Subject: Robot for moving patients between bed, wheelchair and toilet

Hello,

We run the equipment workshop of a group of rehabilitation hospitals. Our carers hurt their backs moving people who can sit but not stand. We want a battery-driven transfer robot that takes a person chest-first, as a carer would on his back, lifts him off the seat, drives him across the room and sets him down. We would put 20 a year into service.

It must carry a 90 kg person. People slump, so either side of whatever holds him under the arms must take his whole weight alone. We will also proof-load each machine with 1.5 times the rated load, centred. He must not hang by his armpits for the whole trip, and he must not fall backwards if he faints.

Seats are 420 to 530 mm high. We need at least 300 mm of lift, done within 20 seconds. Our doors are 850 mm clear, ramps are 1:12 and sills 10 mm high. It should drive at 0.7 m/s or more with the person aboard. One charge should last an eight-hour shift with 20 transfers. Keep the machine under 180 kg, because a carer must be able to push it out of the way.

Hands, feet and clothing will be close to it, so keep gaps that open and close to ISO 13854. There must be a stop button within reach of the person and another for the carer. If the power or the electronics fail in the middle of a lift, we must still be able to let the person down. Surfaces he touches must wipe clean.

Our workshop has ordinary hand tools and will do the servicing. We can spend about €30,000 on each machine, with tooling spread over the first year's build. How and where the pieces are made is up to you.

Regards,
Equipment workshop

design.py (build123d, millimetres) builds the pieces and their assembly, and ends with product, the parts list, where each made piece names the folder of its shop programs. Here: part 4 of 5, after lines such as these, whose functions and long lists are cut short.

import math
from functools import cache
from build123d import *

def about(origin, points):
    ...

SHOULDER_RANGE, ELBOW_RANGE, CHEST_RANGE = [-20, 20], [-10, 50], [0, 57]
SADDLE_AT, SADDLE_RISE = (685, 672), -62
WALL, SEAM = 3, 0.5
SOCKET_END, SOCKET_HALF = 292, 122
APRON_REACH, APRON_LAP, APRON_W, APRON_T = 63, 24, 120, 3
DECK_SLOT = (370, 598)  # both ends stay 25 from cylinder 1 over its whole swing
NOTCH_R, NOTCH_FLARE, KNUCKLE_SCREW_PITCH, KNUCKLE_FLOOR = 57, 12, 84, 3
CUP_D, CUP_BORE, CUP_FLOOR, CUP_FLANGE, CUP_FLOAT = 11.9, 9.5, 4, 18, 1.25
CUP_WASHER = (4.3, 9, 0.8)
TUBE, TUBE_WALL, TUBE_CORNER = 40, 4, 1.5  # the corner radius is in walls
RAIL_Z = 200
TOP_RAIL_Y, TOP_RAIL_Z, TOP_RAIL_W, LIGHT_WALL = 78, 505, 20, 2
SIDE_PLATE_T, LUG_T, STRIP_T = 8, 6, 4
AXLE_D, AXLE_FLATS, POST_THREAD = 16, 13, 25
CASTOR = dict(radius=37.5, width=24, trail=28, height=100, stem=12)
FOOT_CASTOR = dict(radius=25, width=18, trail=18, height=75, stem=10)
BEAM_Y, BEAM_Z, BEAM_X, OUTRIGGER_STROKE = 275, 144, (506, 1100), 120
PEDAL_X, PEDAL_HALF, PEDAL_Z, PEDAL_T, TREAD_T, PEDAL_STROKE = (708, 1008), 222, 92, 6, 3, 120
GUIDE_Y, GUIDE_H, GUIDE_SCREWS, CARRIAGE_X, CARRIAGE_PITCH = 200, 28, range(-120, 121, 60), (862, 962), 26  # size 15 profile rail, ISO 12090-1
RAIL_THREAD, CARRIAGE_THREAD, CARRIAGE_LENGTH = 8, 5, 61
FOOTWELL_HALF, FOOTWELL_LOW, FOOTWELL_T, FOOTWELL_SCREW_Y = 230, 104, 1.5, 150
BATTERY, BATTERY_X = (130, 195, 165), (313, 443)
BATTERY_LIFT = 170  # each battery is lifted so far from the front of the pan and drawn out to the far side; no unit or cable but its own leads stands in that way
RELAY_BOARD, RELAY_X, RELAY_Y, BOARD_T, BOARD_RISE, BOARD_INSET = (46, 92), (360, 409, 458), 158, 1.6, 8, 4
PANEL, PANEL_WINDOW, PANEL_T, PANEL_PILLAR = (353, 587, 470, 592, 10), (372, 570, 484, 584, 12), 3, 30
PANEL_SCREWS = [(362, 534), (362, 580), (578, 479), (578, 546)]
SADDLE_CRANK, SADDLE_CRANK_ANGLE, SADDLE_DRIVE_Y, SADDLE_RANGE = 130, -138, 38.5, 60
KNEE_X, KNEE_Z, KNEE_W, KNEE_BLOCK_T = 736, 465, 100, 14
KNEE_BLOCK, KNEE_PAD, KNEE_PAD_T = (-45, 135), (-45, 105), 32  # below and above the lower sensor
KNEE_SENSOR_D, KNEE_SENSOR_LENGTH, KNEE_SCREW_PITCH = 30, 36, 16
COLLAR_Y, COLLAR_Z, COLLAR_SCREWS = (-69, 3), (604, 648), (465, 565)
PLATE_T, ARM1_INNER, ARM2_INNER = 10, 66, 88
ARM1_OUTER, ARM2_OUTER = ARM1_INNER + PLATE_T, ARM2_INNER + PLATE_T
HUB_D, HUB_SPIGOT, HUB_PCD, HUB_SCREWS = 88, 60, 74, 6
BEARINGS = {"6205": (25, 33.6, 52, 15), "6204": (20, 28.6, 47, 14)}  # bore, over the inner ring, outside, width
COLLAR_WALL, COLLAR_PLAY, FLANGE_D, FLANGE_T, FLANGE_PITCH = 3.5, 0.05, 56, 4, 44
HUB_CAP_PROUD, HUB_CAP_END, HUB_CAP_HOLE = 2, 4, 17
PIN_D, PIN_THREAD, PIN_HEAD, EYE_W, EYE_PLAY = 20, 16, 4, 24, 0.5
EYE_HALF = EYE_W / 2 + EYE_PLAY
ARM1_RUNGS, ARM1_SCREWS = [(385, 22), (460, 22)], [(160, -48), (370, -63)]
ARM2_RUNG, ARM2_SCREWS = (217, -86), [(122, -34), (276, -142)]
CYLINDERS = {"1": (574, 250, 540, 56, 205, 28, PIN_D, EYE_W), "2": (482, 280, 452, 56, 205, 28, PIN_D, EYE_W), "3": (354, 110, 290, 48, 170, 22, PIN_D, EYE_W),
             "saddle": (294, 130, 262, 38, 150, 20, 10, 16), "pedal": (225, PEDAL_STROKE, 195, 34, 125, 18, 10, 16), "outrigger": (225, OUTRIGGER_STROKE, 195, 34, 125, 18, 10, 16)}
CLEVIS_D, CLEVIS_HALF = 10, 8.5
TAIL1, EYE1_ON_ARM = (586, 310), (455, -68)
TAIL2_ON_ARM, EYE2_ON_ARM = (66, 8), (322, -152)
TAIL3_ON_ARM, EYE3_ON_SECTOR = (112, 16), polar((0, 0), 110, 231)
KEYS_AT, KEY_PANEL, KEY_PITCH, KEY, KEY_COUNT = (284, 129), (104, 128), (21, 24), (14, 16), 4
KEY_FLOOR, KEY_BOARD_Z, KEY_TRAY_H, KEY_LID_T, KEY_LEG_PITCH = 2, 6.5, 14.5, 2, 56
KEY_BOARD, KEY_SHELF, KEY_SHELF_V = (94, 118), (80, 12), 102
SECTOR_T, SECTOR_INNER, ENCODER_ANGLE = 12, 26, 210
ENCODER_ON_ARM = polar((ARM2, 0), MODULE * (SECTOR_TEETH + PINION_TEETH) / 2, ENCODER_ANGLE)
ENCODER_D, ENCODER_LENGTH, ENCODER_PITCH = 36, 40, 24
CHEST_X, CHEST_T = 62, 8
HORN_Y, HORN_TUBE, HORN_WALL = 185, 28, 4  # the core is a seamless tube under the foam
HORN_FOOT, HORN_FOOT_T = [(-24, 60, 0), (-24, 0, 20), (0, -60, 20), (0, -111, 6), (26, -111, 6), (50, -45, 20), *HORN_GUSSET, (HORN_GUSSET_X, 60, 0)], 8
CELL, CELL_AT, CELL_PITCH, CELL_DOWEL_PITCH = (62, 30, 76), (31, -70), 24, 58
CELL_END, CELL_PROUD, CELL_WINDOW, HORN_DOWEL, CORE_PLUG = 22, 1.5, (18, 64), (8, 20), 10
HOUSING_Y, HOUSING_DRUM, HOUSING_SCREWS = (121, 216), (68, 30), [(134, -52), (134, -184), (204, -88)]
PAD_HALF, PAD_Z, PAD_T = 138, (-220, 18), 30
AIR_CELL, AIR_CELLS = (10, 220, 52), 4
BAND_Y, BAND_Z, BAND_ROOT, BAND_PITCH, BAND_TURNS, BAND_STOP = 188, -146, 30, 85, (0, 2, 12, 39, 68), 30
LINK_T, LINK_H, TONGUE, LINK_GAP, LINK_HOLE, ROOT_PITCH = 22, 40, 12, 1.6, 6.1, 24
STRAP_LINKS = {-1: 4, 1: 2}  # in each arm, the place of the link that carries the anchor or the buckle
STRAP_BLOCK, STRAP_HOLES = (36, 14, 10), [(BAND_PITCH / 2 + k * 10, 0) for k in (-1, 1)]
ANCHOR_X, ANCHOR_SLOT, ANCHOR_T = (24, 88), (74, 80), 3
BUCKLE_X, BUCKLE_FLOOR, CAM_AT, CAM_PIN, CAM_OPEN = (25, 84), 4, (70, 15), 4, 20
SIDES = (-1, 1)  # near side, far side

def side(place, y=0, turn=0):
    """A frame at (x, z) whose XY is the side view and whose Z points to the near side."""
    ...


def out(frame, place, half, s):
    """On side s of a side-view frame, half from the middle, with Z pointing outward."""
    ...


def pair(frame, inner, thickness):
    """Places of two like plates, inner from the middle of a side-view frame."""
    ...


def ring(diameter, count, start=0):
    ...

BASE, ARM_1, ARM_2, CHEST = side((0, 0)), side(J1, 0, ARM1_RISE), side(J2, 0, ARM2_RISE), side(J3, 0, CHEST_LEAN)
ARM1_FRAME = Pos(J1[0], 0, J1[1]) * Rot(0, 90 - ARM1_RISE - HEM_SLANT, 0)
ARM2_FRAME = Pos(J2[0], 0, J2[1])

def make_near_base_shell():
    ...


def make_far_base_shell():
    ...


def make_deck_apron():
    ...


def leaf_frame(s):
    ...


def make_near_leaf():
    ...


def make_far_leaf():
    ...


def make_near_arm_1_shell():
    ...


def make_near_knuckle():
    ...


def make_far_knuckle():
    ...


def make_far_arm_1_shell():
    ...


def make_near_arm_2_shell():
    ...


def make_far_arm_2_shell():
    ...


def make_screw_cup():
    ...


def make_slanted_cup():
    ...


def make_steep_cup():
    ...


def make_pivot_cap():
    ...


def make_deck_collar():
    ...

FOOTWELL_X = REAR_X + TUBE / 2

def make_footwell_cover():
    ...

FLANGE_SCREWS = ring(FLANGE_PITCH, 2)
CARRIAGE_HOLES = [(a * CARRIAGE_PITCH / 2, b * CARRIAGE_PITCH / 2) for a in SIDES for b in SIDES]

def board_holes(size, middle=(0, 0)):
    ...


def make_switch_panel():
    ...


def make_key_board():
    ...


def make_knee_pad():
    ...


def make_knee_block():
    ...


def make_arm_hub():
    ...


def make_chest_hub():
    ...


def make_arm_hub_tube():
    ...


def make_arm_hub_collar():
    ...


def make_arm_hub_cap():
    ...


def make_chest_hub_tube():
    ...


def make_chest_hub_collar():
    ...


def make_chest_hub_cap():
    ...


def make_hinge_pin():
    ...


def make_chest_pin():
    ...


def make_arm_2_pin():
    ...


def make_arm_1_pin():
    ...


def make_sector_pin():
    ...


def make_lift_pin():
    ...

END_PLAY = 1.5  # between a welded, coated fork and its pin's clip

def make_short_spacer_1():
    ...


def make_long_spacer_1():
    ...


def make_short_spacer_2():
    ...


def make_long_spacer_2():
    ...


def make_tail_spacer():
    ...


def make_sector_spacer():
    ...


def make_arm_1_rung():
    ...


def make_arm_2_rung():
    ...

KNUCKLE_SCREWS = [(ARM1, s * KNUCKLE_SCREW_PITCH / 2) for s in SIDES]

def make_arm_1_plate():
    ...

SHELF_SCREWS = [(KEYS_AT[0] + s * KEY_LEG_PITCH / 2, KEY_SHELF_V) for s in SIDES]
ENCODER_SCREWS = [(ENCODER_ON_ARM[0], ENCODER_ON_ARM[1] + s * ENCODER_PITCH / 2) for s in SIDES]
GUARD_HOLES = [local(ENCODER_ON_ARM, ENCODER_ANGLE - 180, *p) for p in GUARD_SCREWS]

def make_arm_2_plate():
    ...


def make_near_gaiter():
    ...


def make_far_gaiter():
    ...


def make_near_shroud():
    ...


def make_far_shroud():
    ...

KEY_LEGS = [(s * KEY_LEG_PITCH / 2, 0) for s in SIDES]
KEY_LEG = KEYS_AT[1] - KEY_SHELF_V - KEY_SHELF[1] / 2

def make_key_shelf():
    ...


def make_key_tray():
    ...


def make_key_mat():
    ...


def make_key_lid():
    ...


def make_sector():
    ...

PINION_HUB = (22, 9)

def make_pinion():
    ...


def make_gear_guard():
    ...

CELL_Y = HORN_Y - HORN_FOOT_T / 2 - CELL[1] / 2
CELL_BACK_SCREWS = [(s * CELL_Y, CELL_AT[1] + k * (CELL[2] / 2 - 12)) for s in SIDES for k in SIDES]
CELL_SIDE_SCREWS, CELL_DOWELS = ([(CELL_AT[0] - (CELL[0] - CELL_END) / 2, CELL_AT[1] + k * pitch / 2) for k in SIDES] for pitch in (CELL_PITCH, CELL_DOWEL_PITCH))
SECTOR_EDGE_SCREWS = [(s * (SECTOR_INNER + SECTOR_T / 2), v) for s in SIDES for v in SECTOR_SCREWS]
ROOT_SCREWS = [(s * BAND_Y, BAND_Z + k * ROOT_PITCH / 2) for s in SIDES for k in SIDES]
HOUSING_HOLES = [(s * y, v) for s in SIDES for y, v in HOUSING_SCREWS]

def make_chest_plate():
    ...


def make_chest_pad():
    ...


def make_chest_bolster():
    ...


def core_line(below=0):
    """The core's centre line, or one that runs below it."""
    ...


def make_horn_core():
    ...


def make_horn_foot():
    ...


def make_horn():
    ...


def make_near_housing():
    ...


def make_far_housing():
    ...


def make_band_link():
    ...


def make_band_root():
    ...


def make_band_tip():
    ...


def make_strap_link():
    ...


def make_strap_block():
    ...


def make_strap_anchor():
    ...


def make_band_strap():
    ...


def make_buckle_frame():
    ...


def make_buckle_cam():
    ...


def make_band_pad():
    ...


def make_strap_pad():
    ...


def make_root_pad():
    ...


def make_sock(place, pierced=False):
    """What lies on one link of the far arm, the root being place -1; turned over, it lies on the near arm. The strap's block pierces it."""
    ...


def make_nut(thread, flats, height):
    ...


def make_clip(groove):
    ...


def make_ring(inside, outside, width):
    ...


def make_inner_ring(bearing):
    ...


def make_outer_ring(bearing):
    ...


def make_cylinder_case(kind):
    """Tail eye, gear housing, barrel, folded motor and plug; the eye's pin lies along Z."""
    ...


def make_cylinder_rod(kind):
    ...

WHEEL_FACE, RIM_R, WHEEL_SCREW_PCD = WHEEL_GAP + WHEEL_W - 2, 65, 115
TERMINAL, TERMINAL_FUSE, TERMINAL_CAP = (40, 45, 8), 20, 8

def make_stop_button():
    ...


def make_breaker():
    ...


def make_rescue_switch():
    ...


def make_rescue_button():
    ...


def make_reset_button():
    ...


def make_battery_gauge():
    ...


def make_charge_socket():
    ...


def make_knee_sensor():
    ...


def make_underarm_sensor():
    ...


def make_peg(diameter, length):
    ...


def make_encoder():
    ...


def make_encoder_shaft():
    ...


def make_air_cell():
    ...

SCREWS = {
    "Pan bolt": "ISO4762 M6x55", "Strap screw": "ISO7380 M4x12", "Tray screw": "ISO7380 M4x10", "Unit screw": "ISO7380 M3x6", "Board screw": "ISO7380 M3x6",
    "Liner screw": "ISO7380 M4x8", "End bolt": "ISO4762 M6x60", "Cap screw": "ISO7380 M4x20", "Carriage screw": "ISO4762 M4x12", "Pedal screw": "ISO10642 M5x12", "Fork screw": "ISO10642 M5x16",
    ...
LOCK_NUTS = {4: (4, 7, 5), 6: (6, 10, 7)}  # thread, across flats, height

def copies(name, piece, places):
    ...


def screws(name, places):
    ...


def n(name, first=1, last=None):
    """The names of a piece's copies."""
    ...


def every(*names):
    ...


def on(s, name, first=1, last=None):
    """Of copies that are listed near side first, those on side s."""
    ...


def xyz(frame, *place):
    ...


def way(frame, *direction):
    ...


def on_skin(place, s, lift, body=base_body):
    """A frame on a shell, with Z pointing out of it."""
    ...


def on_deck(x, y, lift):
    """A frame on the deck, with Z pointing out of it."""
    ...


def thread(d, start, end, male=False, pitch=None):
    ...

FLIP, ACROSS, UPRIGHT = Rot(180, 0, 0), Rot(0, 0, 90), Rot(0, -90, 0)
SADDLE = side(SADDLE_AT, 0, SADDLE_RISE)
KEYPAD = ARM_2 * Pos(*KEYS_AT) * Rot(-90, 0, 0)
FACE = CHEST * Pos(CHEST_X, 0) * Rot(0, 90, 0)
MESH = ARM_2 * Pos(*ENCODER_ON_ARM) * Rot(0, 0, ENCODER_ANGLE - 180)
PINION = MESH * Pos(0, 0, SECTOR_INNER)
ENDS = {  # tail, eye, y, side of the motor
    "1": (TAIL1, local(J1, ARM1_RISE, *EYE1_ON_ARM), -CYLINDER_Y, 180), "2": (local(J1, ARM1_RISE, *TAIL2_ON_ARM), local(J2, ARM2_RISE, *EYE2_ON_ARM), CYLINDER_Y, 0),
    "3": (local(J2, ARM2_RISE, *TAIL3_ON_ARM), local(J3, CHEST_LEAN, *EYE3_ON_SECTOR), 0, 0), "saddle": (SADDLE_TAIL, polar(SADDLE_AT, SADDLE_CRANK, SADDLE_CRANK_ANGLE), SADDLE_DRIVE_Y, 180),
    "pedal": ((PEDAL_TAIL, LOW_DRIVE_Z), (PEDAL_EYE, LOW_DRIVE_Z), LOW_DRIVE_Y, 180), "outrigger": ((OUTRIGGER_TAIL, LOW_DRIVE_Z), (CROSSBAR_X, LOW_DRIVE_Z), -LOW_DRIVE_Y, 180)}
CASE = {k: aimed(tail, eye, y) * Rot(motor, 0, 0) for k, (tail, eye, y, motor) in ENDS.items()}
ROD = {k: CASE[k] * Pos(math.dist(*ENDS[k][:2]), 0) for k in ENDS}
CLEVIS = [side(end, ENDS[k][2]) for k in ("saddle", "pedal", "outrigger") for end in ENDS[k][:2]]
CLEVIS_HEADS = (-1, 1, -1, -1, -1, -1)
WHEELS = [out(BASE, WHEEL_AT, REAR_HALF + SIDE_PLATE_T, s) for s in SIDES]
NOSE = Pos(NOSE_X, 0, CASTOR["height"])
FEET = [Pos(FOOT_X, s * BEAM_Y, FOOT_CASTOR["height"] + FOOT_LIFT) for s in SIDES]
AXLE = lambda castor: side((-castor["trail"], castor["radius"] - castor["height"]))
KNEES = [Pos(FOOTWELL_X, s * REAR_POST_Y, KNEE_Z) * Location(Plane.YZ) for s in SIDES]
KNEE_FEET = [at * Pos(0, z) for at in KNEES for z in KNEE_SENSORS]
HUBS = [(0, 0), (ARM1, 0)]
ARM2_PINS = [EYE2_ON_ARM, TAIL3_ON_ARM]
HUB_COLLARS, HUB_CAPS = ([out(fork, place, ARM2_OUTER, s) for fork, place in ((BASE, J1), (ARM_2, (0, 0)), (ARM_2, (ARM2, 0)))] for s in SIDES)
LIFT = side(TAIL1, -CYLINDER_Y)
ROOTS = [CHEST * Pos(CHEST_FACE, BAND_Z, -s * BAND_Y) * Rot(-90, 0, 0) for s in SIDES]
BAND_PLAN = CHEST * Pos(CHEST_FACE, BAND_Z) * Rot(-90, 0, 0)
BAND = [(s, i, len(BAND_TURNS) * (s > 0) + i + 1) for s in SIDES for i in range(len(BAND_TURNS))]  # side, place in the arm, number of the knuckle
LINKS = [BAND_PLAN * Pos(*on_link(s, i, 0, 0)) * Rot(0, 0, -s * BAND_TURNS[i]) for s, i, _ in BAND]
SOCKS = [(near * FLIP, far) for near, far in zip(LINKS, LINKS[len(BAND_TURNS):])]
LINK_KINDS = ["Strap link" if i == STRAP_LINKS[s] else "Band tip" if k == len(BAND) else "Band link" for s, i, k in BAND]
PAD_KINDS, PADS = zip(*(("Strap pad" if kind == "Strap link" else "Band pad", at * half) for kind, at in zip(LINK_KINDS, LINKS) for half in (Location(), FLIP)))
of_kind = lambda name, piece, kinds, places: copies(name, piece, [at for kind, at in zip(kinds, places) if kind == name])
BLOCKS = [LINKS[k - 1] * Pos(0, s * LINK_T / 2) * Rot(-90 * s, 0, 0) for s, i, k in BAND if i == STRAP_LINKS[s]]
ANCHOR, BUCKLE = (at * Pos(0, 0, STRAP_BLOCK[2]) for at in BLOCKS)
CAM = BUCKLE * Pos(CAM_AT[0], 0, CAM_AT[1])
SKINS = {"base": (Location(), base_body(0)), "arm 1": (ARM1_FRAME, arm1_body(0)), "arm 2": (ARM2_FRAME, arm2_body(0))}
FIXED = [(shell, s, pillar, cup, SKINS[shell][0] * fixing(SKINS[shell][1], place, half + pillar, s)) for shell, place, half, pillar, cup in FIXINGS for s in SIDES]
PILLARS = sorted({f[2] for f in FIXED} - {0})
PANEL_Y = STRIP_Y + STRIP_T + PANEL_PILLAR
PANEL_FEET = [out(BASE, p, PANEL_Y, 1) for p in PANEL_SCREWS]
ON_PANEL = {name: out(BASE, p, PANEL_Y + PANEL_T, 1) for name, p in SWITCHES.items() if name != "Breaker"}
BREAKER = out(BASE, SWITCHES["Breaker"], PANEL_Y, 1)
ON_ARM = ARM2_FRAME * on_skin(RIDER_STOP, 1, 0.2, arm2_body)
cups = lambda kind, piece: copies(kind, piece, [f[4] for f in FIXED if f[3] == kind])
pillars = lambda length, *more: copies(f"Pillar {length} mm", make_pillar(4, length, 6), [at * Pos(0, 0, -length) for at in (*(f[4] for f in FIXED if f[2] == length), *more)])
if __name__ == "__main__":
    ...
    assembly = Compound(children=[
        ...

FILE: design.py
        *copies("Clevis clip", make_clip(8), [out(at, (0, 0), CLEVIS_HALF + LUG_T + END_PLAY + 0.05, -s) * Rot(0, 0, 90 * s) for at, s in zip(CLEVIS, CLEVIS_HEADS)]),  # Clevis clip

        *copies("Arm 1 plate", make_arm_1_plate(), pair(ARM_1, ARM1_INNER, PLATE_T)),  # Arm 1 plate
        *copies("Arm hub", make_arm_hub(), [ARM_1 * Pos(*p) for p in HUBS]),  # Arm hub
        *copies("Arm 1 rung", make_arm_1_rung(), [ARM_1 * Pos(*p) for p in ARM1_RUNGS]),  # Arm 1 rung
        *copies("Arm outer ring", make_outer_ring("6205"), RACES := [out(ARM_1, p, ARM1_OUTER, s) * FLIP for p in HUBS for s in SIDES]),  # Arm outer ring
        *copies("Arm inner ring", make_inner_ring("6205"), RACES),  # Arm inner ring
        *copies("Arm hub tube", make_arm_hub_tube(), [ARM_1 * Pos(*p, BEARINGS["6205"][3] - ARM1_OUTER) for p in HUBS]),  # Arm hub tube
        *copies("Arm hub collar", make_arm_hub_collar(), HUB_COLLARS[:2]),  # Arm hub collar
        *copies("Arm hub cap", make_arm_hub_cap(), HUB_CAPS[:2]),  # Arm hub cap
        *screws("Flange screw", [at * Pos(*p, FLANGE_T) for at in HUB_COLLARS for p in FLANGE_SCREWS]),  # Flange screw
        *copies("Hinge pin", make_hinge_pin(), [at * Pos(0, 0, FLANGE_T) for at in HUB_COLLARS[:2]]),  # Hinge pin
        *copies("Arm 1 pin", make_arm_1_pin(), [out(ARM_1, p, ARM1_OUTER, -1) for p in (EYE1_ON_ARM, TAIL2_ON_ARM)]),  # Arm 1 pin
        *copies("Short spacer 1", make_short_spacer_1(), [out(ARM_1, p, ARM1_INNER, s) * FLIP for p, s in ((EYE1_ON_ARM, -1), (TAIL2_ON_ARM, 1))]),  # Short spacer 1
        *copies("Long spacer 1", make_long_spacer_1(), [out(ARM_1, p, ARM1_INNER, s) * FLIP for p, s in ((EYE1_ON_ARM, 1), (TAIL2_ON_ARM, -1))]),  # Long spacer 1
        out(LIFT, (0, 0), EYE_HALF + LUG_T, -1) * make_lift_pin(),  # Lift pin
        CASE["1"] * make_cylinder_case("1"),  # Cylinder 1
        ROD["1"] * make_cylinder_rod("1"),  # Rod 1
        CASE["2"] * make_cylinder_case("2"),  # Cylinder 2
        ROD["2"] * make_cylinder_rod("2"),  # Rod 2
        CASE["3"] * make_cylinder_case("3"),  # Cylinder 3
        ROD["3"] * make_cylinder_rod("3"),  # Rod 3
        LIFT * make_near_gaiter(),  # Near gaiter
        LIFT * make_far_gaiter(),  # Far gaiter
        CASE["2"] * make_near_shroud(),  # Near shroud
        CASE["2"] * make_far_shroud(),  # Far shroud

        *copies("Arm 2 plate", make_arm_2_plate(), pair(ARM_2, ARM2_INNER, PLATE_T)),  # Arm 2 plate
        ARM_2 * Pos(*ARM2_RUNG) * make_arm_2_rung(),  # Arm 2 rung
        *copies("Arm 2 pin", make_arm_2_pin(), [out(ARM_2, p, ARM2_OUTER, -1) for p in ARM2_PINS]),  # Arm 2 pin
        HUB_COLLARS[2] * Pos(0, 0, FLANGE_T) * make_chest_pin(),  # Chest pin
        out(ARM_2, EYE2_ON_ARM, ARM2_INNER, 1) * FLIP * make_short_spacer_2(),  # Short spacer 2
        out(ARM_2, EYE2_ON_ARM, ARM2_INNER, -1) * FLIP * make_long_spacer_2(),  # Long spacer 2
        *copies("Tail spacer", make_tail_spacer(), [out(ARM_2, TAIL3_ON_ARM, EYE_HALF, s) for s in SIDES]),  # Tail spacer
        *screws("Rung screw", [*(out(ARM_1, p, ARM1_OUTER, s) for s in SIDES for p in ARM1_RUNGS), *(out(ARM_2, ARM2_RUNG, ARM2_OUTER, s) for s in SIDES)]),  # Rung screw
        *screws("Hub screw", [*(out(ARM_1, (u + x, y), ARM1_OUTER, s) for s in SIDES for u, _ in HUBS for x, y in ring(HUB_PCD, HUB_SCREWS)),
                              *(out(CHEST, p, SECTOR_INNER + SECTOR_T, s) for s in SIDES for p in ring(HUB_PCD, HUB_SCREWS))]),  # Hub screw
        *copies("Pin nut", make_nut(PIN_THREAD, 24, 8), [*(at * Pos(0, 0, HUB_CAP_PROUD) for at in HUB_CAPS), *(out(ARM_2, p, ARM2_OUTER, 1) for p in ARM2_PINS),
                                                         *(out(ARM_1, p, ARM1_OUTER, 1) for p in (EYE1_ON_ARM, TAIL2_ON_ARM)),
                                                         out(CHEST, EYE3_ON_SECTOR, SECTOR_INNER + SECTOR_T, 1), out(LIFT, (0, 0), EYE_HALF + LUG_T, 1)]),  # Pin nut
        out(ARM_2, ENCODER_ON_ARM, ARM2_INNER, -1) * make_encoder(),  # Encoder
        out(ARM_2, ENCODER_ON_ARM, ARM2_INNER - ENCODER_LENGTH, -1) * make_encoder_shaft(),  # Encoder shaft
        *screws("Encoder screw", [out(ARM_2, p, ARM2_OUTER, -1) for p in ENCODER_SCREWS]),  # Encoder screw
        PINION * make_pinion(),  # Pinion
        *screws("Pinion set screw", [PINION * Pos(0, -PINION_HUB[0] / 2, SECTOR_T + PINION_HUB[1] / 2) * Rot(90, 0, 0)]),  # Pinion set screw
        MESH * make_gear_guard(),  # Gear guard
        *screws("Guard screw", [out(ARM_2, p, ARM2_OUTER, -1) for p in GUARD_HOLES]),  # Guard screw
        ARM_2 * Pos(KEYS_AT[0], KEY_SHELF_V) * make_key_shelf(),  # Key shelf
        *screws("Shelf screw", [out(ARM_2, p, ARM2_OUTER, s) for s in SIDES for p in SHELF_SCREWS]),  # Shelf screw
        KEYPAD * make_key_tray(),  # Key tray
        KEYPAD * Pos(0, 0, KEY_BOARD_Z) * make_key_board(),  # Key board
        KEYPAD * Pos(0, 0, KEY_TRAY_H - 1) * make_key_mat(),  # Key mat
        KEYPAD * Pos(0, 0, KEY_TRAY_H) * make_key_lid(),  # Key lid
        *screws("Key lid screw", [KEYPAD * Pos(*p, KEY_TRAY_H + KEY_LID_T) for p in board_holes(KEY_BOARD)]),  # Key lid screw
        *screws("Key leg screw", [KEYPAD * Pos(*p, -KEY_LEG - KEY_SHELF[1]) * FLIP for p in KEY_LEGS]),  # Key leg screw

        CHEST * make_chest_hub(),  # Chest hub
        *copies("Chest outer ring", make_outer_ring("6204"), CHEST_RACES := [out(CHEST, (0, 0), ARM1_OUTER, s) * FLIP for s in SIDES]),  # Chest outer ring
        *copies("Chest inner ring", make_inner_ring("6204"), CHEST_RACES),  # Chest inner ring
        CHEST * Pos(0, 0, BEARINGS["6204"][3] - ARM1_OUTER) * make_chest_hub_tube(),  # Chest hub tube
        HUB_COLLARS[2] * make_chest_hub_collar(),  # Chest hub collar
        HUB_CAPS[2] * make_chest_hub_cap(),  # Chest hub cap
        *copies("Sector", make_sector(), pair(CHEST, SECTOR_INNER, SECTOR_T)),  # Sector
        out(CHEST, EYE3_ON_SECTOR, SECTOR_INNER + SECTOR_T, -1) * make_sector_pin(),  # Sector pin
        *copies("Sector spacer", make_sector_spacer(), [out(CHEST, EYE3_ON_SECTOR, EYE_HALF, s) for s in SIDES]),  # Sector spacer
        FACE * make_chest_plate(),  # Chest plate
        *screws("Chest plate screw", [FACE * Pos(*p, CHEST_T) for p in SECTOR_EDGE_SCREWS]),  # Chest plate screw
        FACE * Pos(0, sum(PAD_Z) / 2, CHEST_T) * make_chest_pad(),  # Chest pad
        FACE * Pos(0, 0, CHEST_T) * Rot(-90, 0, 0) * make_chest_bolster(),  # Chest bolster
        *copies("Air cell", make_air_cell(), CELLS := [FACE * Pos(0, sum(PAD_Z) / 2 + (k - (AIR_CELLS - 1) / 2) * (AIR_CELL[2] + 2), CHEST_T + PAD_T) for k in range(AIR_CELLS)]),  # Air cell
        *copies("Underarm sensor", make_underarm_sensor(), [CHEST * Pos(*CELL_AT, -s * CELL_Y) for s in SIDES]),  # Underarm sensor
        *screws("Sensor screw", [*(FACE * Pos(*p, CHEST_T) for p in CELL_BACK_SCREWS), *(out(CHEST, p, HORN_Y + HORN_FOOT_T / 2, s) for s in SIDES for p in CELL_SIDE_SCREWS)]),  # Sensor screw
        *copies("Horn core", make_horn_core(), HORNS := [CHEST * Pos(0, 0, -s * HORN_Y) for s in SIDES]),  # Horn core
        *copies("Horn foot", make_horn_foot(), [at * Pos(0, 0, -HORN_FOOT_T / 2) for at in HORNS]),  # Horn foot
        *copies("Horn dowel", make_peg(*HORN_DOWEL), [out(CHEST, p, HORN_Y + HORN_FOOT_T / 2, s) * FLIP for s in SIDES for p in CELL_DOWELS]),  # Horn dowel
        *copies("Core plug", make_peg(HORN_TUBE - 2 * HORN_WALL + 0.1, CORE_PLUG), CORE_ENDS := [at * Location(Plane(core_line() @ end, z_dir=core_line() % end * (1 - 2 * end))) for at in HORNS for end in (0, 1)]),  # Core plug
        *copies("Horn", make_horn(), HORNS),  # Horn
        CHEST * Pos(0, 0, HOUSING_Y[0]) * make_near_housing(),  # Near housing
        CHEST * Pos(0, 0, -HOUSING_Y[0]) * make_far_housing(),  # Far housing
        *screws("Housing screw", [FACE * Pos(*p, CHEST_T) for p in HOUSING_HOLES]),  # Housing screw
        *copies("Band root", make_band_root(), ROOTS),  # Band root
        *screws("Band root screw", [FACE * Pos(*p) * FLIP for p in ROOT_SCREWS]),  # Band root screw
        *of_kind("Band link", make_band_link(), LINK_KINDS, LINKS),  # Band link
        *of_kind("Strap link", make_strap_link(), LINK_KINDS, LINKS),  # Strap link
        LINKS[-1] * make_band_tip(),  # Band tip
        *copies("Strap block", make_strap_block(), BLOCKS),  # Strap block
        ANCHOR * make_strap_anchor(),  # Strap anchor
        *screws("Anchor screw", [ANCHOR * Pos(*p, ANCHOR_T) for p in STRAP_HOLES]),  # Anchor screw
        BAND_PLAN * make_band_strap(),  # Band strap
        BUCKLE * make_buckle_frame(),  # Buckle frame
        CAM * make_buckle_cam(),  # Buckle cam
        *screws("Buckle screw", [BUCKLE * Pos(*p, BUCKLE_FLOOR) for p in STRAP_HOLES]),  # Buckle screw
        *copies("Friction washer", make_ring(6.4, 12, LINK_GAP), [at * Pos(0, 0, -LINK_GAP / 2) for at in LINKS]),  # Friction washer
        *screws("Band bolt", [at * Pos(0, 0, LINK_H / 2) for at in LINKS]),  # Band bolt
        *copies("Band nut", make_nut(*LOCK_NUTS[6]), [at * Pos(0, 0, -LINK_H / 2) * FLIP for at in LINKS]),  # Band nut
        *copies("Root pad", make_root_pad(), [at * half for at in ROOTS for half in (Location(), FLIP)]),  # Root pad
        *of_kind("Band pad", make_band_pad(), PAD_KINDS, PADS),  # Band pad
        *of_kind("Strap pad", make_strap_pad(), PAD_KINDS, PADS),  # Strap pad
        *copies("Root sock", make_sock(-1), ROOTS),  # Root sock
        *copies("Band sock 1", make_sock(0), SOCKS[0]),  # Band sock 1
        *copies("Band sock 2", make_sock(1), SOCKS[1]),  # Band sock 2
        SOCKS[2][0] * make_sock(2),  # Band sock 3
        SOCKS[2][1] * make_sock(2, pierced=True),  # Buckle sock
        *copies("Band sock 4", make_sock(3), SOCKS[3]),  # Band sock 4
        SOCKS[4][0] * make_sock(4, pierced=True),  # Anchor sock
        SOCKS[4][1] * make_sock(4),  # Band sock 5

        Location() * make_near_base_shell(),  # Near base shell
        Location() * make_far_base_shell(),  # Far base shell
        leaf_frame(-1) * make_near_leaf(),  # Near leaf
        leaf_frame(1) * make_far_leaf(),  # Far leaf
        ARM1_FRAME * make_near_arm_1_shell(),  # Near arm 1 shell
        ARM1_FRAME * make_far_arm_1_shell(),  # Far arm 1 shell
        ARM2_FRAME * make_near_knuckle(),  # Near knuckle
        ARM2_FRAME * make_far_knuckle(),  # Far knuckle
        *screws("Knuckle screw", [out(ARM_1, p, ARM1_OUTER + KNUCKLE_FLOOR, s) for s in SIDES for p in KNUCKLE_SCREWS]),  # Knuckle screw
        ARM2_FRAME * make_near_arm_2_shell(),  # Near arm 2 shell
        ARM2_FRAME * make_far_arm_2_shell(),  # Far arm 2 shell
        *cups("Screw cup", make_screw_cup()),  # Screw cup
        *cups("Slanted cup", make_slanted_cup()),  # Slanted cup
        *cups("Steep cup", make_steep_cup()),  # Steep cup
        *copies("Shell washer", make_ring(*CUP_WASHER), [f[4] * Pos(0, 0, CUP_FLOOR) for f in FIXED]),  # Shell washer
        *screws("Shell screw", [f[4] * Pos(0, 0, CUP_FLOOR + CUP_WASHER[2]) for f in FIXED]),  # Shell screw
        *pillars(8),  # Pillar 8 mm
        *pillars(16),  # Pillar 16 mm
        *pillars(26),  # Pillar 26 mm
        *pillars(27),  # Pillar 27 mm
        *pillars(PANEL_PILLAR, *PANEL_FEET),  # Pillar 30 mm
        *pillars(48),  # Pillar 48 mm
        *pillars(90),  # Pillar 90 mm
        *copies("Pivot cap", make_pivot_cap(), [on_skin(SADDLE_AT, s, 0.15) for s in SIDES]),  # Pivot cap
        *copies("Deck apron", make_deck_apron(), [on_deck(SOCKET_END, s * (APRON_W / 2 + SEAM), 0.1) for s in SIDES]),  # Deck apron
        side(PANEL_SCREWS[0], PANEL_Y + PANEL_T) * make_switch_panel(),  # Switch panel
        *screws("Panel screw", [at * Pos(0, 0, PANEL_T) for at in PANEL_FEET]),  # Panel screw
        *copies("Stop button", make_stop_button(), [ON_PANEL["Stop button"], ON_ARM]),  # Stop button
        ON_PANEL["Reset button"] * make_reset_button(),  # Reset button
        ON_PANEL["Rescue switch"] * make_rescue_switch(),  # Rescue switch
        ON_PANEL["Rescue button"] * make_rescue_button(),  # Rescue button
        ON_PANEL["Battery gauge"] * make_battery_gauge(),  # Battery gauge
        ON_PANEL["Charge socket"] * make_charge_socket(),  # Charge socket
        BREAKER * make_breaker(),  # Breaker
        *copies("Panel nut", make_nut(22, 27, 6), [ON_ARM * Pos(0, 0, -WALL - 0.4) * FLIP, BREAKER * Pos(0, 0, PANEL_T), *(at * Pos(0, 0, -PANEL_T) * FLIP for at in ON_PANEL.values())]),  # Panel nut
        Pos(sum(DECK_SLOT) / 2, sum(COLLAR_Y) / 2, COLLAR_Z[0]) * make_deck_collar(),  # Deck collar
        *screws("Collar screw", [Pos(x, -TOP_RAIL_Y, TOP_RAIL_Z + TUBE / 2 + 4) for x in COLLAR_SCREWS]),  # Collar screw
        *copies("Collar nut", make_nut(*LOCK_NUTS[4]), [Pos(x, -TOP_RAIL_Y, TOP_RAIL_Z - TUBE / 2) * FLIP for x in COLLAR_SCREWS]),  # Collar nut
        Pos(FOOTWELL_X, 0) * make_footwell_cover(),  # Footwell cover
        *screws("Footwell screw", [Pos(FOOTWELL_X + FOOTWELL_T, s * FOOTWELL_SCREW_Y, RAIL_Z) * Rot(0, 90, 0) for s in SIDES]),  # Footwell screw
        *copies("Knee sensor", make_knee_sensor(), KNEE_FEET),  # Knee sensor
        *screws("Knee bolt", [at * Pos(0, 0, -TUBE) * FLIP for at in KNEE_FEET]),  # Knee bolt
        *copies("Knee block", make_knee_block(), [at * Pos(0, 0, KNEE_X - FOOTWELL_X) for at in KNEES]),  # Knee block
        *screws("Knee screw", [at * Pos(k * KNEE_SCREW_PITCH / 2, 0, KNEE_SENSOR_LENGTH + 12) for at in KNEE_FEET for k in SIDES]),  # Knee screw
        *copies("Knee pad", make_knee_pad(), [at * Pos(0, sum(KNEE_PAD) / 2, KNEE_X + KNEE_BLOCK_T - FOOTWELL_X) for at in KNEES]),  # Knee pad
    ])

    # ---- Pieces
    WHITE, BLUE, GREY, BLACK = "#f1f1f0 paint", "#6db8ee paint", "light grey paint", "black anodised"
    MADE = {
        ("mild steel S235", GREY): ["Nose beam", "Side rail", "Middle beam", "Rear beam", "Front post", "Rear post", "Head tube", "Tie tube", "Top rail", "Diagonal", "Post brace", "Side plate",
                                    "Shoulder cheek", "Saddle cheek", "Lift lug", "Tail lug", "Shell strip", "Nose strip", "Shell tab", "Castor post", "Outrigger sleeve", "Guide shelf",
                                    "Crossbar", "End plate", "Crossbar lug", "Pan lug", "Battery strap", "Switch panel"],
        ("structural steel S355", GREY): ["Battery pan"],
        ("structural steel S355", "black paint"): ["Strap anchor"],
        ("mild steel S235", "zinc steel"): ["Outrigger beam", "Foot post", "Pedal", "Arm hub collar", "Chest hub collar", "Arm hub cap", "Chest hub cap", "Drive tray", "Control tray", "Front tray"],
        ("structural steel S355", WHITE): ["Saddle hub", "Saddle strut", "Saddle gusset", "Saddle crank", "Seat pan"],
        ("structural steel S355", "zinc steel"): ["Horn core", "Horn foot"],
        ("steel C45", "zinc steel"): ["Hinge pin", "Chest pin", "Lift pin", "Saddle pin", "Clevis pin"],
        ("steel C45", "blackened steel"): ["Sector pin"],
        ("alloy steel 42CrMo4", "zinc steel"): ["Arm 1 pin", "Arm 2 pin"],  # bar sold quenched and tempered: it yields at 750 MPa, and a full lift bends the arm 2 pin to 210
        ("phosphor bronze", "bronze"): ["Saddle bush"],
        ("aluminium 6061-T6", "aluminium"): ["Arm 1 plate", "Arm 2 plate", "Arm hub", "Chest hub", "Arm 1 rung", "Arm 2 rung", "Short spacer 1", "Long spacer 1", "Short spacer 2", "Long spacer 2",
                                             "Tail spacer", "Sector spacer", "Arm hub tube", "Chest hub tube", "Key shelf", "Pedal fork"],
        ("aluminium 6061-T6", BLACK): ["Sector", "Strap block"],
        ("aluminium 7075-T6", BLACK): ["Band root", "Band link", "Strap link", "Band tip"],
        ("aluminium 7075-T6", WHITE): ["Chest plate"],  # cut by water jet, and its paint cures cold: heat would soften it
        ("aluminium 5052-H32", WHITE): ["Footwell cover"],
        ("aluminium 5052-H32", "black paint"): ["Toe board"],
        ("acetal (POM)", "black plastic"): ["Liner", "Pinion"],
        ("ABS", WHITE): ["Near base shell", "Far base shell", "Near arm 2 shell", "Far arm 2 shell", "Key lid", "Pivot cap"],
        ("PA12", WHITE): ["Near housing", "Far housing", "Knee block"],
        ("PA12", BLUE): ["Near cap", "Far cap", "Near knuckle", "Far knuckle"],
        ("PA12", "black plastic"): ["Deck collar", "Key tray", "Gear guard"],
        ("ABS", BLUE): ["Near leaf", "Far leaf", "Near arm 1 shell", "Far arm 1 shell"],
        ("ABS", "black plastic"): ["Screw cup", "Slanted cup", "Steep cup"],
        ("foam", "#ecebe6 plastic"): ["Horn", "Seat", "Chest pad"],  # all foam is self-skinning polyurethane
        ("foam", "black rubber"): ["Chest bolster", "Knee pad", "Band pad", "Strap pad", "Root pad", "Battery pad"],
        ("fabric", "black fabric"): ["Near gaiter", "Far gaiter", "Near shroud", "Far shroud"],
        ("rubber", "#f1f1f0 plastic"): ["Deck apron"],
        ("rubber", "black rubber"): ["Tread", "Battery buffer", "Battery chock"],
        ("silicone", "black rubber"): ["Key mat"],
        ("FR4", "green plastic"): ["Relay board", "Sensor board", "Key board"]}
    pieces = {name: {"folder": name.lower().replace(" ", "_"), "material": material, "finish": finish} for (material, finish), names in MADE.items() for name in names}

    for name in MADE["fabric", "black fabric"]:
        pieces[name]["flexible"] = True

    def buy(what, *parts):
        """A bought unit; each of its parts is (name, finish, grams, threads...)."""
        for name, finish, grams, *threads in parts:
            pieces[name] = {"bought": what, "finish": finish, "grams": grams, **({"threads": threads} if threads else {})}

    pieces |= {name: {"bought": standard} for name, standard in {
        **SCREWS, "Axle nut": "ISO4035 M16x1.5", "Pin nut": "ISO4035 M16x1.5", "Pan nut": "ISO7040 M6", "End nut": "ISO7040 M6", "Band nut": "ISO7040 M6", "Strap nut": "ISO10511 M4", "Collar nut": "ISO10511 M4",
        "Friction washer": "NYLON M6", "End shim": "ISO7089 M6", "Shell washer": "ISO7089 M4", "Horn dowel": "ISO2338 8x20", "Saddle clip": "DIN6799 12", "Clevis clip": "DIN6799 8", "Arm inner ring": "BEARING 6205", "Arm outer ring": "BEARING 6205", "Chest inner ring": "BEARING 6204", "Chest outer ring": "BEARING 6204"}.items()}
    for name in ("Shell screw", "Wheel screw", "Cap screw"):
        pieces[name]["finish"] = "blackened steel"
    buy("6.5 inch hub servo motor wheel 24 V 200 W with encoder and 20 N m power-off brake", ("Wheel stator", "steel", 1900, thread(AXLE_D, [0, 0, -6], [0, 0, -19], True, 1.5)),
        ("Wheel rotor", "aluminium", 1200, *(thread(4, [x, y, WHEEL_FACE], [x, y, WHEEL_FACE - 9]) for x, y in ring(WHEEL_SCREW_PCD, 6, 30))), ("Tyre", "black rubber", 520), ("Wheel disc", "black plastic", 30))
    buy("swivel castor 75 mm with M12 stem, 120 kg", ("Castor stem", "zinc steel", 70, thread(12, [0, 0, 0], [0, 0, 20], True)), ("Castor fork", "blackened steel", 130), ("Castor wheel", "black rubber", 130))
    buy("swivel castor 50 mm with M10 stem, 70 kg", ("Foot stem", "zinc steel", 45, thread(10, [0, 0, 0], [0, 0, 20], True)), ("Foot fork", "blackened steel", 100), ("Foot wheel", "black rubber", 45))
    for k, watts, ratio, force, case, rod in (("1", 200, 7.5, 5, 5200, 1300), ("2", 200, 9, 6, 4800, 1300), ("3", 100, 9, 3, 2700, 500)):
        buy(f"electric cylinder 24 V {watts} W servo, {force} kN, stroke {CYLINDERS[k][1]}, with {ratio}:1 gear, 5 mm ball screw, power-off brake, encoder and limit switches",
            (f"Cylinder {k}", "black paint", case), (f"Rod {k}", "chrome", rod))
    for k, watts, force, case, rod in (("saddle", 70, 4000, 1700, 300), ("pedal", 30, 750, 850, 200), ("outrigger", 30, 750, 1050, 330)):
        buy(f"linear actuator 24 V {watts} W, {force} N, stroke {CYLINDERS[k][1]}, self-locking, with limit switches and position potentiometer", (f"{k.title()} actuator", "dark grey paint", case), (f"{k.title()} rod", "chrome", rod))
    buy("plain linear guide size 15, rail 300 long tapped from below, with two self-aligning polymer-lined carriages that float 0.5 mm", ("Guide rail", "steel", 430, *(thread(5, [x, 0, 0], [x, 0, -RAIL_THREAD]) for x in GUIDE_SCREWS)),
        ("Guide carriage", "steel", 180, *(thread(4, [x, y, -GUIDE_H], [x, y, CARRIAGE_THREAD - GUIDE_H]) for x, y in CARRIAGE_HOLES)))
    buy("sealed lead battery 12 V 33 Ah", ("Battery", "dark grey plastic", 10200, *(thread(6, *([TERMINAL[0], s * TERMINAL[1], BATTERY[2] + z] for z in (TERMINAL[2], 0))) for s in SIDES)))
    buy("battery terminal fuse 58 V 80 A, M6, with insulating hood", ("Terminal fuse", "red plastic", 30, thread(6, [0, 0, 0], [0, 0, -6.5], True)))
    buy("terminal bolt M6 with insulating hood", ("Terminal cap", "black plastic", 8, thread(6, [0, 0, 0], [0, 0, -6.5], True)))
    buy("servo drive 24 V 15 A, 30 A peak, CANopen, with brake output, brake release input and power-off dynamic braking", ("Servo drive", "dark grey paint", 320))
    buy("two-channel hub motor drive 24 V 2 x 15 A, 30 A peak, CANopen, with brake outputs and brake release input", ("Wheel drive", "black paint", 430))
    buy("contactor 24 V 100 A with mirror contact and coil suppressor", ("Contactor", "black plastic", 190))
    buy("two-channel safety relay 24 V 2 W with monitored reset, feedback loop and signal contact", ("Safety relay", "yellow plastic", 190))
    buy("push-pull circuit breaker 48 V 40 A for a 22 mm panel hole, the main switch", ("Breaker", "black plastic", 110, thread(22, [0, 0, 0], [0, 0, 12], True, 1)))
    buy("low-voltage disconnect 24 V 65 A, cuts at 21 V", ("Battery guard", "blue plastic", 110))
    buy("brake release unit 24 V 3 A with four brake outputs, a two-pole change-over relay for one actuator and its own 0.8 Ah NiMH reserve", ("Rescue unit", "dark grey paint", 380))
    IN_PANEL = thread(22, [0, 0, 0], [0, 0, -14], True, 1)
    buy("six-way selector switch 22 mm, 24 V 5 A: off, saddle, shoulder, elbow, chest, wheels", ("Rescue switch", "black plastic", 45, IN_PANEL))
    buy("shrouded hold-to-run push button 22 mm, 24 V 5 A", ("Rescue button", "yellow plastic", 25, IN_PANEL))
    buy("lit push button 22 mm, 24 V 5 A", ("Reset button", "blue plastic", 25, IN_PANEL))
    buy("battery gauge 22 mm, 24 V 0.5 W, with five bars, buzzer and warning output", ("Battery gauge", "black plastic", 25, IN_PANEL))
    buy("three-way mini blade fuse block 32 V, with fuses of 10, 5 and 2 A", ("Fuse block", "black plastic", 60))
    buy("fanless host computer 24 V 15 W", ("Host computer", "aluminium", 650))
    buy("data acquisition card 5 V 2 W with bridge and analogue inputs and two differential I2C ports", ("Acquisition card", "blue paint", 120))

    buy("CANopen motion controller 24 V 5 W with 8 outputs, 4 inputs and 6 differential analogue inputs", ("Motion controller", "dark grey paint", 160))
    buy("absolute encoder 36 mm, 24 V 1 W, CANopen", ("Encoder", "black paint", 110, *(thread(4, [0, s * ENCODER_PITCH / 2, 0], [0, s * ENCODER_PITCH / 2, -8]) for s in SIDES)), ("Encoder shaft", "steel", 10))
    buy("single-axis force sensor 1 kN", ("Knee sensor", "steel", 150, thread(8, [0, 0, 0], [0, 0, 13]),
                                         *(thread(5, [s * KNEE_SCREW_PITCH / 2, 0, KNEE_SENSOR_LENGTH], [s * KNEE_SCREW_PITCH / 2, 0, KNEE_SENSOR_LENGTH - 10]) for s in SIDES)))
    buy("double-beam steel load cell 200 kg, for 500 N m off centre", ("Underarm sensor", "steel", 740, *(thread(8, [x, v, -CELL[1] / 2], [x, v, CELL[1] / 2]) for x, v in about(CELL_AT, CELL_SIDE_SCREWS)),
                                         *(thread(8, [CELL[0] / 2, v - CELL_AT[1], 0], [CELL[0] / 2 - 16, v - CELL_AT[1], 0]) for _, v in CELL_BACK_SCREWS[:2])))
    buy("welded urethane air cell with hose nipple", ("Air cell", "grey plastic", 25))
    buy("film sole pressure sensor", ("Sole sensor", "dark grey plastic", 20))
    buy("bolt-on cam buckle for 38 mm webbing, with sprung toothed cam, 2.5 kN", ("Buckle frame", "black paint", 85), ("Buckle cam", "black paint", 50))
    buy("polyester webbing 38 x 1.5, 10 kN", ("Band strap", "black fabric", 20))
    SOCK_KINDS = [*(f"Band sock {i + 1}" for i in range(len(BAND_TURNS))), "Anchor sock", "Buckle sock"]
    buy("PU-faced neoprene stretch tube 75 x 2, by the metre", ("Root sock", "black fabric", 4), *((name, "black fabric", 14) for name in SOCK_KINDS))
    for name in ("Band strap", "Root sock", *SOCK_KINDS):
        pieces[name] |= {"material": "fabric", "flexible": True}
    buy("flush plug for a 20 mm bore", ("Core plug", "black plastic", 3))
    buy("rubber edge trim for 8 mm plate, 30 long", ("Fender buffer", "black rubber", 5))
    pieces["Core plug"]["material"], pieces["Fender buffer"]["material"] = "rubber", "rubber"
    buy("emergency stop button 22 mm, 24 V 5 A, two break contacts, twist to release", ("Stop button", "red plastic", 45, IN_PANEL))
    buy("charging socket 22 mm, 24 V 10 A, keyed and fused, with a break contact that the plug opens", ("Charge socket", "black plastic", 25, IN_PANEL))
    buy("split nylon snap-in cable grommet for a 26 mm hole", ("Cable bush", "black plastic", 2))
    pieces["Cable bush"] |= {"material": "PA6", "flexible": True}
    buy("panel nut M22 x 1", ("Panel nut", "black plastic", 3, thread(22, [0, 0, 0], [0, 0, 6], False, 1)))
    buy("hexagon spacer M3 x 8, male and female", ("Board pillar", "brass", 1.5, thread(3, [0, 0, 0], [0, 0, -3], True), thread(3, [0, 0, BOARD_RISE], [0, 0, BOARD_RISE - 6])))
    for length in PILLARS:
        buy(f"hexagon spacer M4 x {length}, male and female", (f"Pillar {length} mm", "zinc steel", round(0.35 * length, 1), thread(4, [0, 0, 0], [0, 0, -6], True), thread(4, [0, 0, length], [0, 0, length - 6])))

    def fixed(shell, s, what):
        """The cups, pillars, washers or screws of a half shell."""
        names = [{"cups": f[3], "pillars": f"Pillar {f[2]} mm", "washers": "Shell washer", "screws": "Shell screw"}[what] for f in FIXED]
        return [f"{name}-{names[:k + 1].count(name)}" for k, (name, f) in enumerate(zip(names, FIXED)) if f[:2] == (shell, s) and name in pieces]

    HAND = {-1: "Near", 1: "Far"}
    half_of = lambda shell, s: f"{HAND[s]} {shell} shell-1"
    covering = lambda shell: [c for s in SIDES for c in (half_of(shell, s), *(c for what in ("cups", "pillars", "washers", "screws") for c in fixed(shell, s, what)))]
    knuckle_of = lambda k: [f"Band bolt-{k}", f"Band nut-{k}", f"Friction washer-{k}"]
    nth = lambda kinds, k: f"{kinds[k - 1]}-{kinds[:k].count(kinds[k - 1])}"
    link_of, pads_of = lambda k: nth(LINK_KINDS, k), lambda k: [nth(PAD_KINDS, 2 * k - 1), nth(PAD_KINDS, 2 * k)]
    ON_LINK = {-1: every("Strap block-1", "Strap anchor", "Anchor screw", "Band strap"), 1: every("Strap block-2", "Buckle frame", "Buckle screw")}
    band = lambda s, i: f"{HAND[s].lower()} band {i + 1}" if i >= 0 else "chest holder"
    sock_of = lambda s, i: n({-1: "Anchor sock", 1: "Buckle sock"}[s] if i == STRAP_LINKS[s] else SOCK_KINDS[i])[-(s > 0)]

    # ---- Bodies and joints
    bodies = {
        "chassis": ["Nose beam-1"],
        **{f"{HAND[s].lower()} wheel": [c for name in ("Wheel rotor", "Tyre", "Wheel disc", "Wheel screw") for c in on(s, name)] for s in SIDES},
        "castor fork": n("Castor fork"), "castor wheel": n("Castor wheel"),
        "outriggers": every("Outrigger beam", "Foot post", "Foot stem", "Near cap", "Far cap", "Cap screw", "Crossbar", "End plate", "Crossbar lug", "End bolt", "End shim", "End nut", "Outrigger rod", "Clevis pin-6", "Clevis clip-6"),
        **{f"{HAND[s].lower()} foot {part}": on(s, f"Foot {part}") for s in SIDES for part in ("fork", "wheel")},
        "pedal": every("Pedal", "Tread", "Sole sensor", "Toe board", "Toe board screw", "Pedal fork", "Guide rail", "Pedal screw", "Fork screw", "Pedal rod", "Clevis pin-4", "Clevis clip-4"),
        "saddle": every("Saddle hub", "Saddle bush", "Saddle strut", "Saddle gusset", "Saddle crank", "Seat pan", "Seat", "Clevis pin-2", "Clevis clip-2"),
        "saddle actuator": n("Saddle actuator"), "saddle rod": n("Saddle rod"),
        "arm 1": [*every("Arm 1 plate", "Arm hub", "Arm 1 rung", "Arm outer ring", "Arm 1 pin", "Short spacer 1", "Long spacer 1", "Near knuckle", "Far knuckle", "Knuckle screw"),
                  *n("Pin nut", 6, 7), *n("Rung screw", 1, 4), *n("Hub screw", 1, 24), *covering("arm 1")],
        "arm 2": [*every("Arm 2 plate", "Arm 2 rung", "Arm 2 pin", "Chest pin", "Short spacer 2", "Long spacer 2", "Tail spacer", "Hinge pin-2", "Arm hub tube-2",
                         "Arm hub collar-2", "Arm hub cap-2", "Chest inner ring", "Chest hub tube", "Chest hub collar", "Chest hub cap", "Gear guard", "Guard screw",
                         "Encoder", "Encoder screw", "Key shelf", "Shelf screw", "Key tray", "Key board", "Key mat", "Key lid", "Key lid screw", "Key leg screw", "Stop button-2", "Panel nut-1"),
                  *n("Arm inner ring", 3), *n("Flange screw", 3), *n("Pin nut", 2, 5), *n("Rung screw", 5), *covering("arm 2")],
        "pinion": every("Pinion", "Encoder shaft", "Pinion set screw"),
        "chest holder": [*every("Chest hub", "Chest outer ring", "Sector", "Sector pin", "Sector spacer", "Pin nut-8", "Chest plate", "Chest plate screw", "Chest pad", "Chest bolster", "Air cell", "Underarm sensor",
                                "Sensor screw", "Horn core", "Horn foot", "Horn dowel", "Core plug", "Horn", "Near housing", "Far housing", "Housing screw", "Band root", "Band root screw", "Root pad", "Root sock", "Sensor board"),
                         *n("Hub screw", 25), *n("Board pillar", 13), *n("Board screw", 13), *(c for _, i, k in BAND if i == 0 for c in knuckle_of(k))],
        "cylinder 1": every("Cylinder 1", "Near gaiter", "Far gaiter"), "cylinder 2": every("Cylinder 2", "Near shroud", "Far shroud"), "cylinder 3": n("Cylinder 3"),
        **{f"rod {k}": n(f"Rod {k}") for k in "123"},
        **{band(s, i): [link_of(k), *pads_of(k), *knuckle_of(k + 1) * (i + 1 < len(BAND_TURNS)), *ON_LINK[s] * (i == STRAP_LINKS[s]), sock_of(s, i)] for s, i, k in BAND},
        "buckle cam": n("Buckle cam")}

    UP, DOWN, AFT, FORE, NEAR, FAR = [0, 0, 1], [0, 0, -1], [1, 0, 0], [-1, 0, 0], [0, -1, 0], [0, 1, 0]
    hinge = lambda name, parent, child, at, axis=NEAR, **more: {"name": name, "type": "hinge", "on": parent, "moves": child, "at": at, "axis": axis, **more}
    slide = lambda name, parent, child, at, axis, travel: {"name": name, "type": "slide", "on": parent, "moves": child, "at": at, "axis": axis, "range": travel}
    PUSHERS = [("1", "cylinder 1", "rod 1", "chassis", "arm 1"), ("2", "cylinder 2", "rod 2", "arm 1", "arm 2"), ("3", "cylinder 3", "rod 3", "arm 2", "chest holder"),
               ("saddle", "saddle actuator", "saddle rod", "chassis", "saddle")]
    stroke_of = lambda k: [round(CYLINDERS[k][0] + run - math.dist(*ENDS[k][:2]), 2) for run in (0, CYLINDERS[k][1])]
    # Before a knuckle is set, the buckle is opened, the near tip is turned out with its strap and the other arm is swung aside.
    unstrapped = lambda s, i: {"buckle": CAM_OPEN, **{band(t, j): BAND_STOP for t, j, _ in BAND if t != s or (t < 0 and j > 2 and j != i)}}
    BAND_OPEN = {band(s, i): turn for s, turns in zip(SIDES, ((20, 30, 40), (20, 20, 20))) for i, turn in zip((0, 3, 4), turns)}
    joints = [
        hinge("shoulder", "chassis", "arm 1", xyz(ARM_1), range=SHOULDER_RANGE, after={"elbow": 40}),  # the controller lowers it fully only with the elbow raised
        hinge("elbow", "arm 1", "arm 2", xyz(ARM_2), range=ELBOW_RANGE),
        hinge("chest tilt", "arm 2", "chest holder", xyz(CHEST), range=CHEST_RANGE),
        hinge("saddle", "chassis", "saddle", xyz(SADDLE), range=[0, SADDLE_RANGE], after={"elbow": 15}),
        slide("pedal", "chassis", "pedal", xyz(ROD["pedal"]), AFT, [0, PEDAL_STROKE]),
        slide("outriggers", "chassis", "outriggers", xyz(ROD["outrigger"]), AFT, [0, OUTRIGGER_STROKE]),
        *(hinge(f"{HAND[s].lower()} wheel", "chassis", f"{HAND[s].lower()} wheel", xyz(at, 0, 0, 20), FAR) for s, at in zip(SIDES, WHEELS)),
        hinge("castor swivel", "chassis", "castor fork", xyz(NOSE, 0, 0, -9), UP), hinge("castor wheel", "castor fork", "castor wheel", xyz(NOSE * AXLE(CASTOR)), FAR),
        *(joint for hand, at in zip(("near", "far"), FEET) for joint in (hinge(f"{hand} foot swivel", "outriggers", f"{hand} foot fork", xyz(at, 0, 0, -9), UP),
                                                                         hinge(f"{hand} foot wheel", f"{hand} foot fork", f"{hand} foot wheel", xyz(at * AXLE(FOOT_CASTOR)), FAR))),
        hinge("encoder", "arm 2", "pinion", xyz(PINION, 0, 0, 28)),
        *(joint for k, case, rod, parent, _ in PUSHERS for joint in (hinge(f"{case} swing", parent, case, xyz(CASE[k])), slide(f"{case} stroke", case, rod, xyz(CASE[k], CYLINDERS[k][2], 0), way(CASE[k], 1, 0), stroke_of(k)))),
        *(hinge(band(s, i), band(s, i - 1), band(s, i), xyz(LINKS[k - 1]), way(LINKS[k - 1], 0, 0, s), range=[BAND_TURNS[i] - BAND_TURNS[max(i - 1, 0)] + end * BAND_STOP for end in SIDES],
                holds_by=[f"Friction washer-{k}", link_of(k)], after=unstrapped(s, i)) for s, i, k in BAND),
        hinge("buckle", band(1, STRAP_LINKS[1]), "buckle cam", xyz(CAM), way(CAM, 0, 1), range=[0, CAM_OPEN], holds_by="hand")]  # its own spring shuts it

    # ---- Joins
    def paired(kind, *pairs):
        """Joins between two pieces, copy for copy, or each copy to a single one."""
        return [[a, others[k * len(others) // len(ones)], kind] for ones, others in ((every(p), every(q)) for p, q in pairs) for k, a in enumerate(ones)]

    joins = [
        *paired("weld", ("Side rail", "Nose beam"), ("Side rail", "Middle beam"), ("Side rail", "Rear beam"), ("Front post", "Nose beam"), ("Rear post", "Rear beam"), ("Front post", "Head tube"),  # MIG fillets
                ("Top rail", "Front post"), ("Top rail", "Rear post"), ("Top rail", "Tie tube"), ("Diagonal", "Top rail"), ("Diagonal", "Rear post"), ("Post brace", "Rear post"), ("Post brace", "Rear beam"),
                ("Side plate", "Rear beam"), ("Shoulder cheek", "Front post"), ("Saddle cheek", "Rear post"), ("Lift lug", "Middle beam"), ("Lift lug", "Rear beam"), ("Tail lug", "Tie tube"),
                ("Shell strip", "Top rail"), ("Nose strip", "Front post"), ("Shell tab", "Rear post"), ("Castor post", "Nose beam"), ("Outrigger sleeve", "Side plate"), ("Side plate", "Guide shelf"),
                ("Foot post", "Outrigger beam"), ("End plate", "Crossbar"), ("Crossbar lug", "Crossbar"), ("Pan lug", "Battery pan"), ("Saddle gusset", "Saddle hub"), ("Saddle gusset", "Saddle strut"),
                ("Saddle crank", "Saddle hub"), ("Seat pan", "Saddle strut"), ("Horn foot", "Horn core")),
        *paired("press", ("Saddle bush", "Saddle hub"), ("Arm outer ring", "Arm hub"), ("Chest outer ring", "Chest hub"), ("Horn dowel", "Horn foot"), ("Core plug", "Horn core")),
        *paired("snap", ("Cable bush", "Control tray")),
        *paired("overmould", ("Horn", "Horn core")),
        *paired("tie", ("Band strap", "Strap anchor")),  # wound round its bar and sewn
        *paired("sew", ("Near gaiter", "Far gaiter"), ("Near shroud", "Far shroud")),  # one edge is sewn; the other is wrapped round and shut with hook-and-loop tape
        # Cloth covers, and the pads that lie over screws, are on self-adhesive hook-and-loop tape and peel off
        *paired("glue", ("Near gaiter", "Cylinder 1"), ("Far gaiter", "Cylinder 1"), ("Near shroud", "Cylinder 2"), ("Far shroud", "Cylinder 2"),
                ("Chest pad", "Chest plate"), ("Chest bolster", "Chest plate"), ("Knee pad", "Knee block"), ("Root pad", "Band root"), ("Root pad", "Root sock")),
        *([half, link_of(k), "glue"] for _, _, k in BAND for half in pads_of(k)),
        *([half, sock_of(s, i), "glue"] for s, i, k in BAND for half in pads_of(k)),
        # Bonded for good
        *paired("glue", ("Fender buffer", "Side plate"), ("Battery pad", "Battery strap"),
                ("Battery buffer", "Battery pan"), ("Battery chock", "Battery pan"), ("Tread", "Pedal"), ("Sole sensor", "Tread"), ("Seat", "Seat pan"), ("Air cell", "Chest pad"),
                ("Near leaf", "Near base shell"), ("Far leaf", "Far base shell"), ("Pivot cap-1", "Near base shell"), ("Pivot cap-2", "Far base shell"),
                ("Deck apron-1", "Near base shell"), ("Deck apron-2", "Far base shell")),
        *([cup, half_of(shell, s), "glue"] for shell in SKINS for s in SIDES for cup in fixed(shell, s, "cups"))]

    # ---- Order of assembly
    def put(names, source=None, travel=60, **more):
        names = every(names) if isinstance(names, str) and names[0] != "@" else [names] if isinstance(names, str) else every(*names)
        return {"put": names, **({"from": source, "travel": travel} if source else {}), **more}

    def from_sides(name, travel=60, first=1, last=None, inward=False):
        return [put(on(s, name, first, last), [0, -s if inward else s, 0], travel) for s in SIDES]

    def unit(name, steps, source=None, travel=60, **more):
        return [{"group": name, "steps": steps}, put("@" + name, source, travel, **more)]

    def bearings(kind, first=1):
        return [put([f"{kind} outer ring-{first + (s > 0)}", f"{kind} inner ring-{first + (s > 0)}"], [0, s, 0], 30) for s in SIDES]

    def pinned(copy, nut, travel=230):
        return [put([copy], NEAR, travel), put([f"Pin nut-{nut}"], FAR, 20)]

    def actuator(name, first, source, travel):
        return [put([f"{name} actuator", f"{name} rod"], source, travel), *(put([f"Clevis pin-{k}"], [0, CLEVIS_HEADS[k - 1], 0], 36) for k in (first, first + 1)),
                put(n("Clevis clip", first, first + 1), DOWN, 25)]

    def hinged(k, kind, copy, pin):
        """Closes hinge k while its arm hangs in the fork."""
        return [put([f"{kind} hub collar-{copy}"], NEAR, 40), put(n("Flange screw", 2 * k - 1, 2 * k), NEAR, 20), put([pin], NEAR, 230), put([f"{kind} hub cap-{copy}"], FAR, 40), put([f"Pin nut-{k}"], FAR, 20)]

    def covered(shell, extras=lambda s: []):
        return [step for s in SIDES for step in (
            put(fixed(shell, s, "pillars"), [0, s, 0], 20),
            *unit(half_of(shell, s)[:-2].lower(), [put([half_of(shell, s)]), put(fixed(shell, s, "cups"), [0, -s, 0], 420), *extras(s)], [0, s, 0], 420),
            put(fixed(shell, s, "washers"), [0, s, 0], 40), put(fixed(shell, s, "screws"), [0, s, 0], 40))]

    FROM_RIDER, FROM_ARM, OVER, UNDER, KEYS_UP = way(CHEST, 1, 0), way(CHEST, -1, 0), way(CHEST, 0, 1), way(CHEST, 0, -1), way(KEYPAD, 0, 0, 1)
    LIFTED_OUT = [[0, 0, BATTERY_LIFT], [0, 420, 0]]
    order = [
        put("Rear beam"), put("Side rail", UP), put("Nose beam", UP), put("Middle beam", UP), put("Castor post", DOWN), put(["Lift lug-1"], UP), put(["Lift lug-2"], UP),
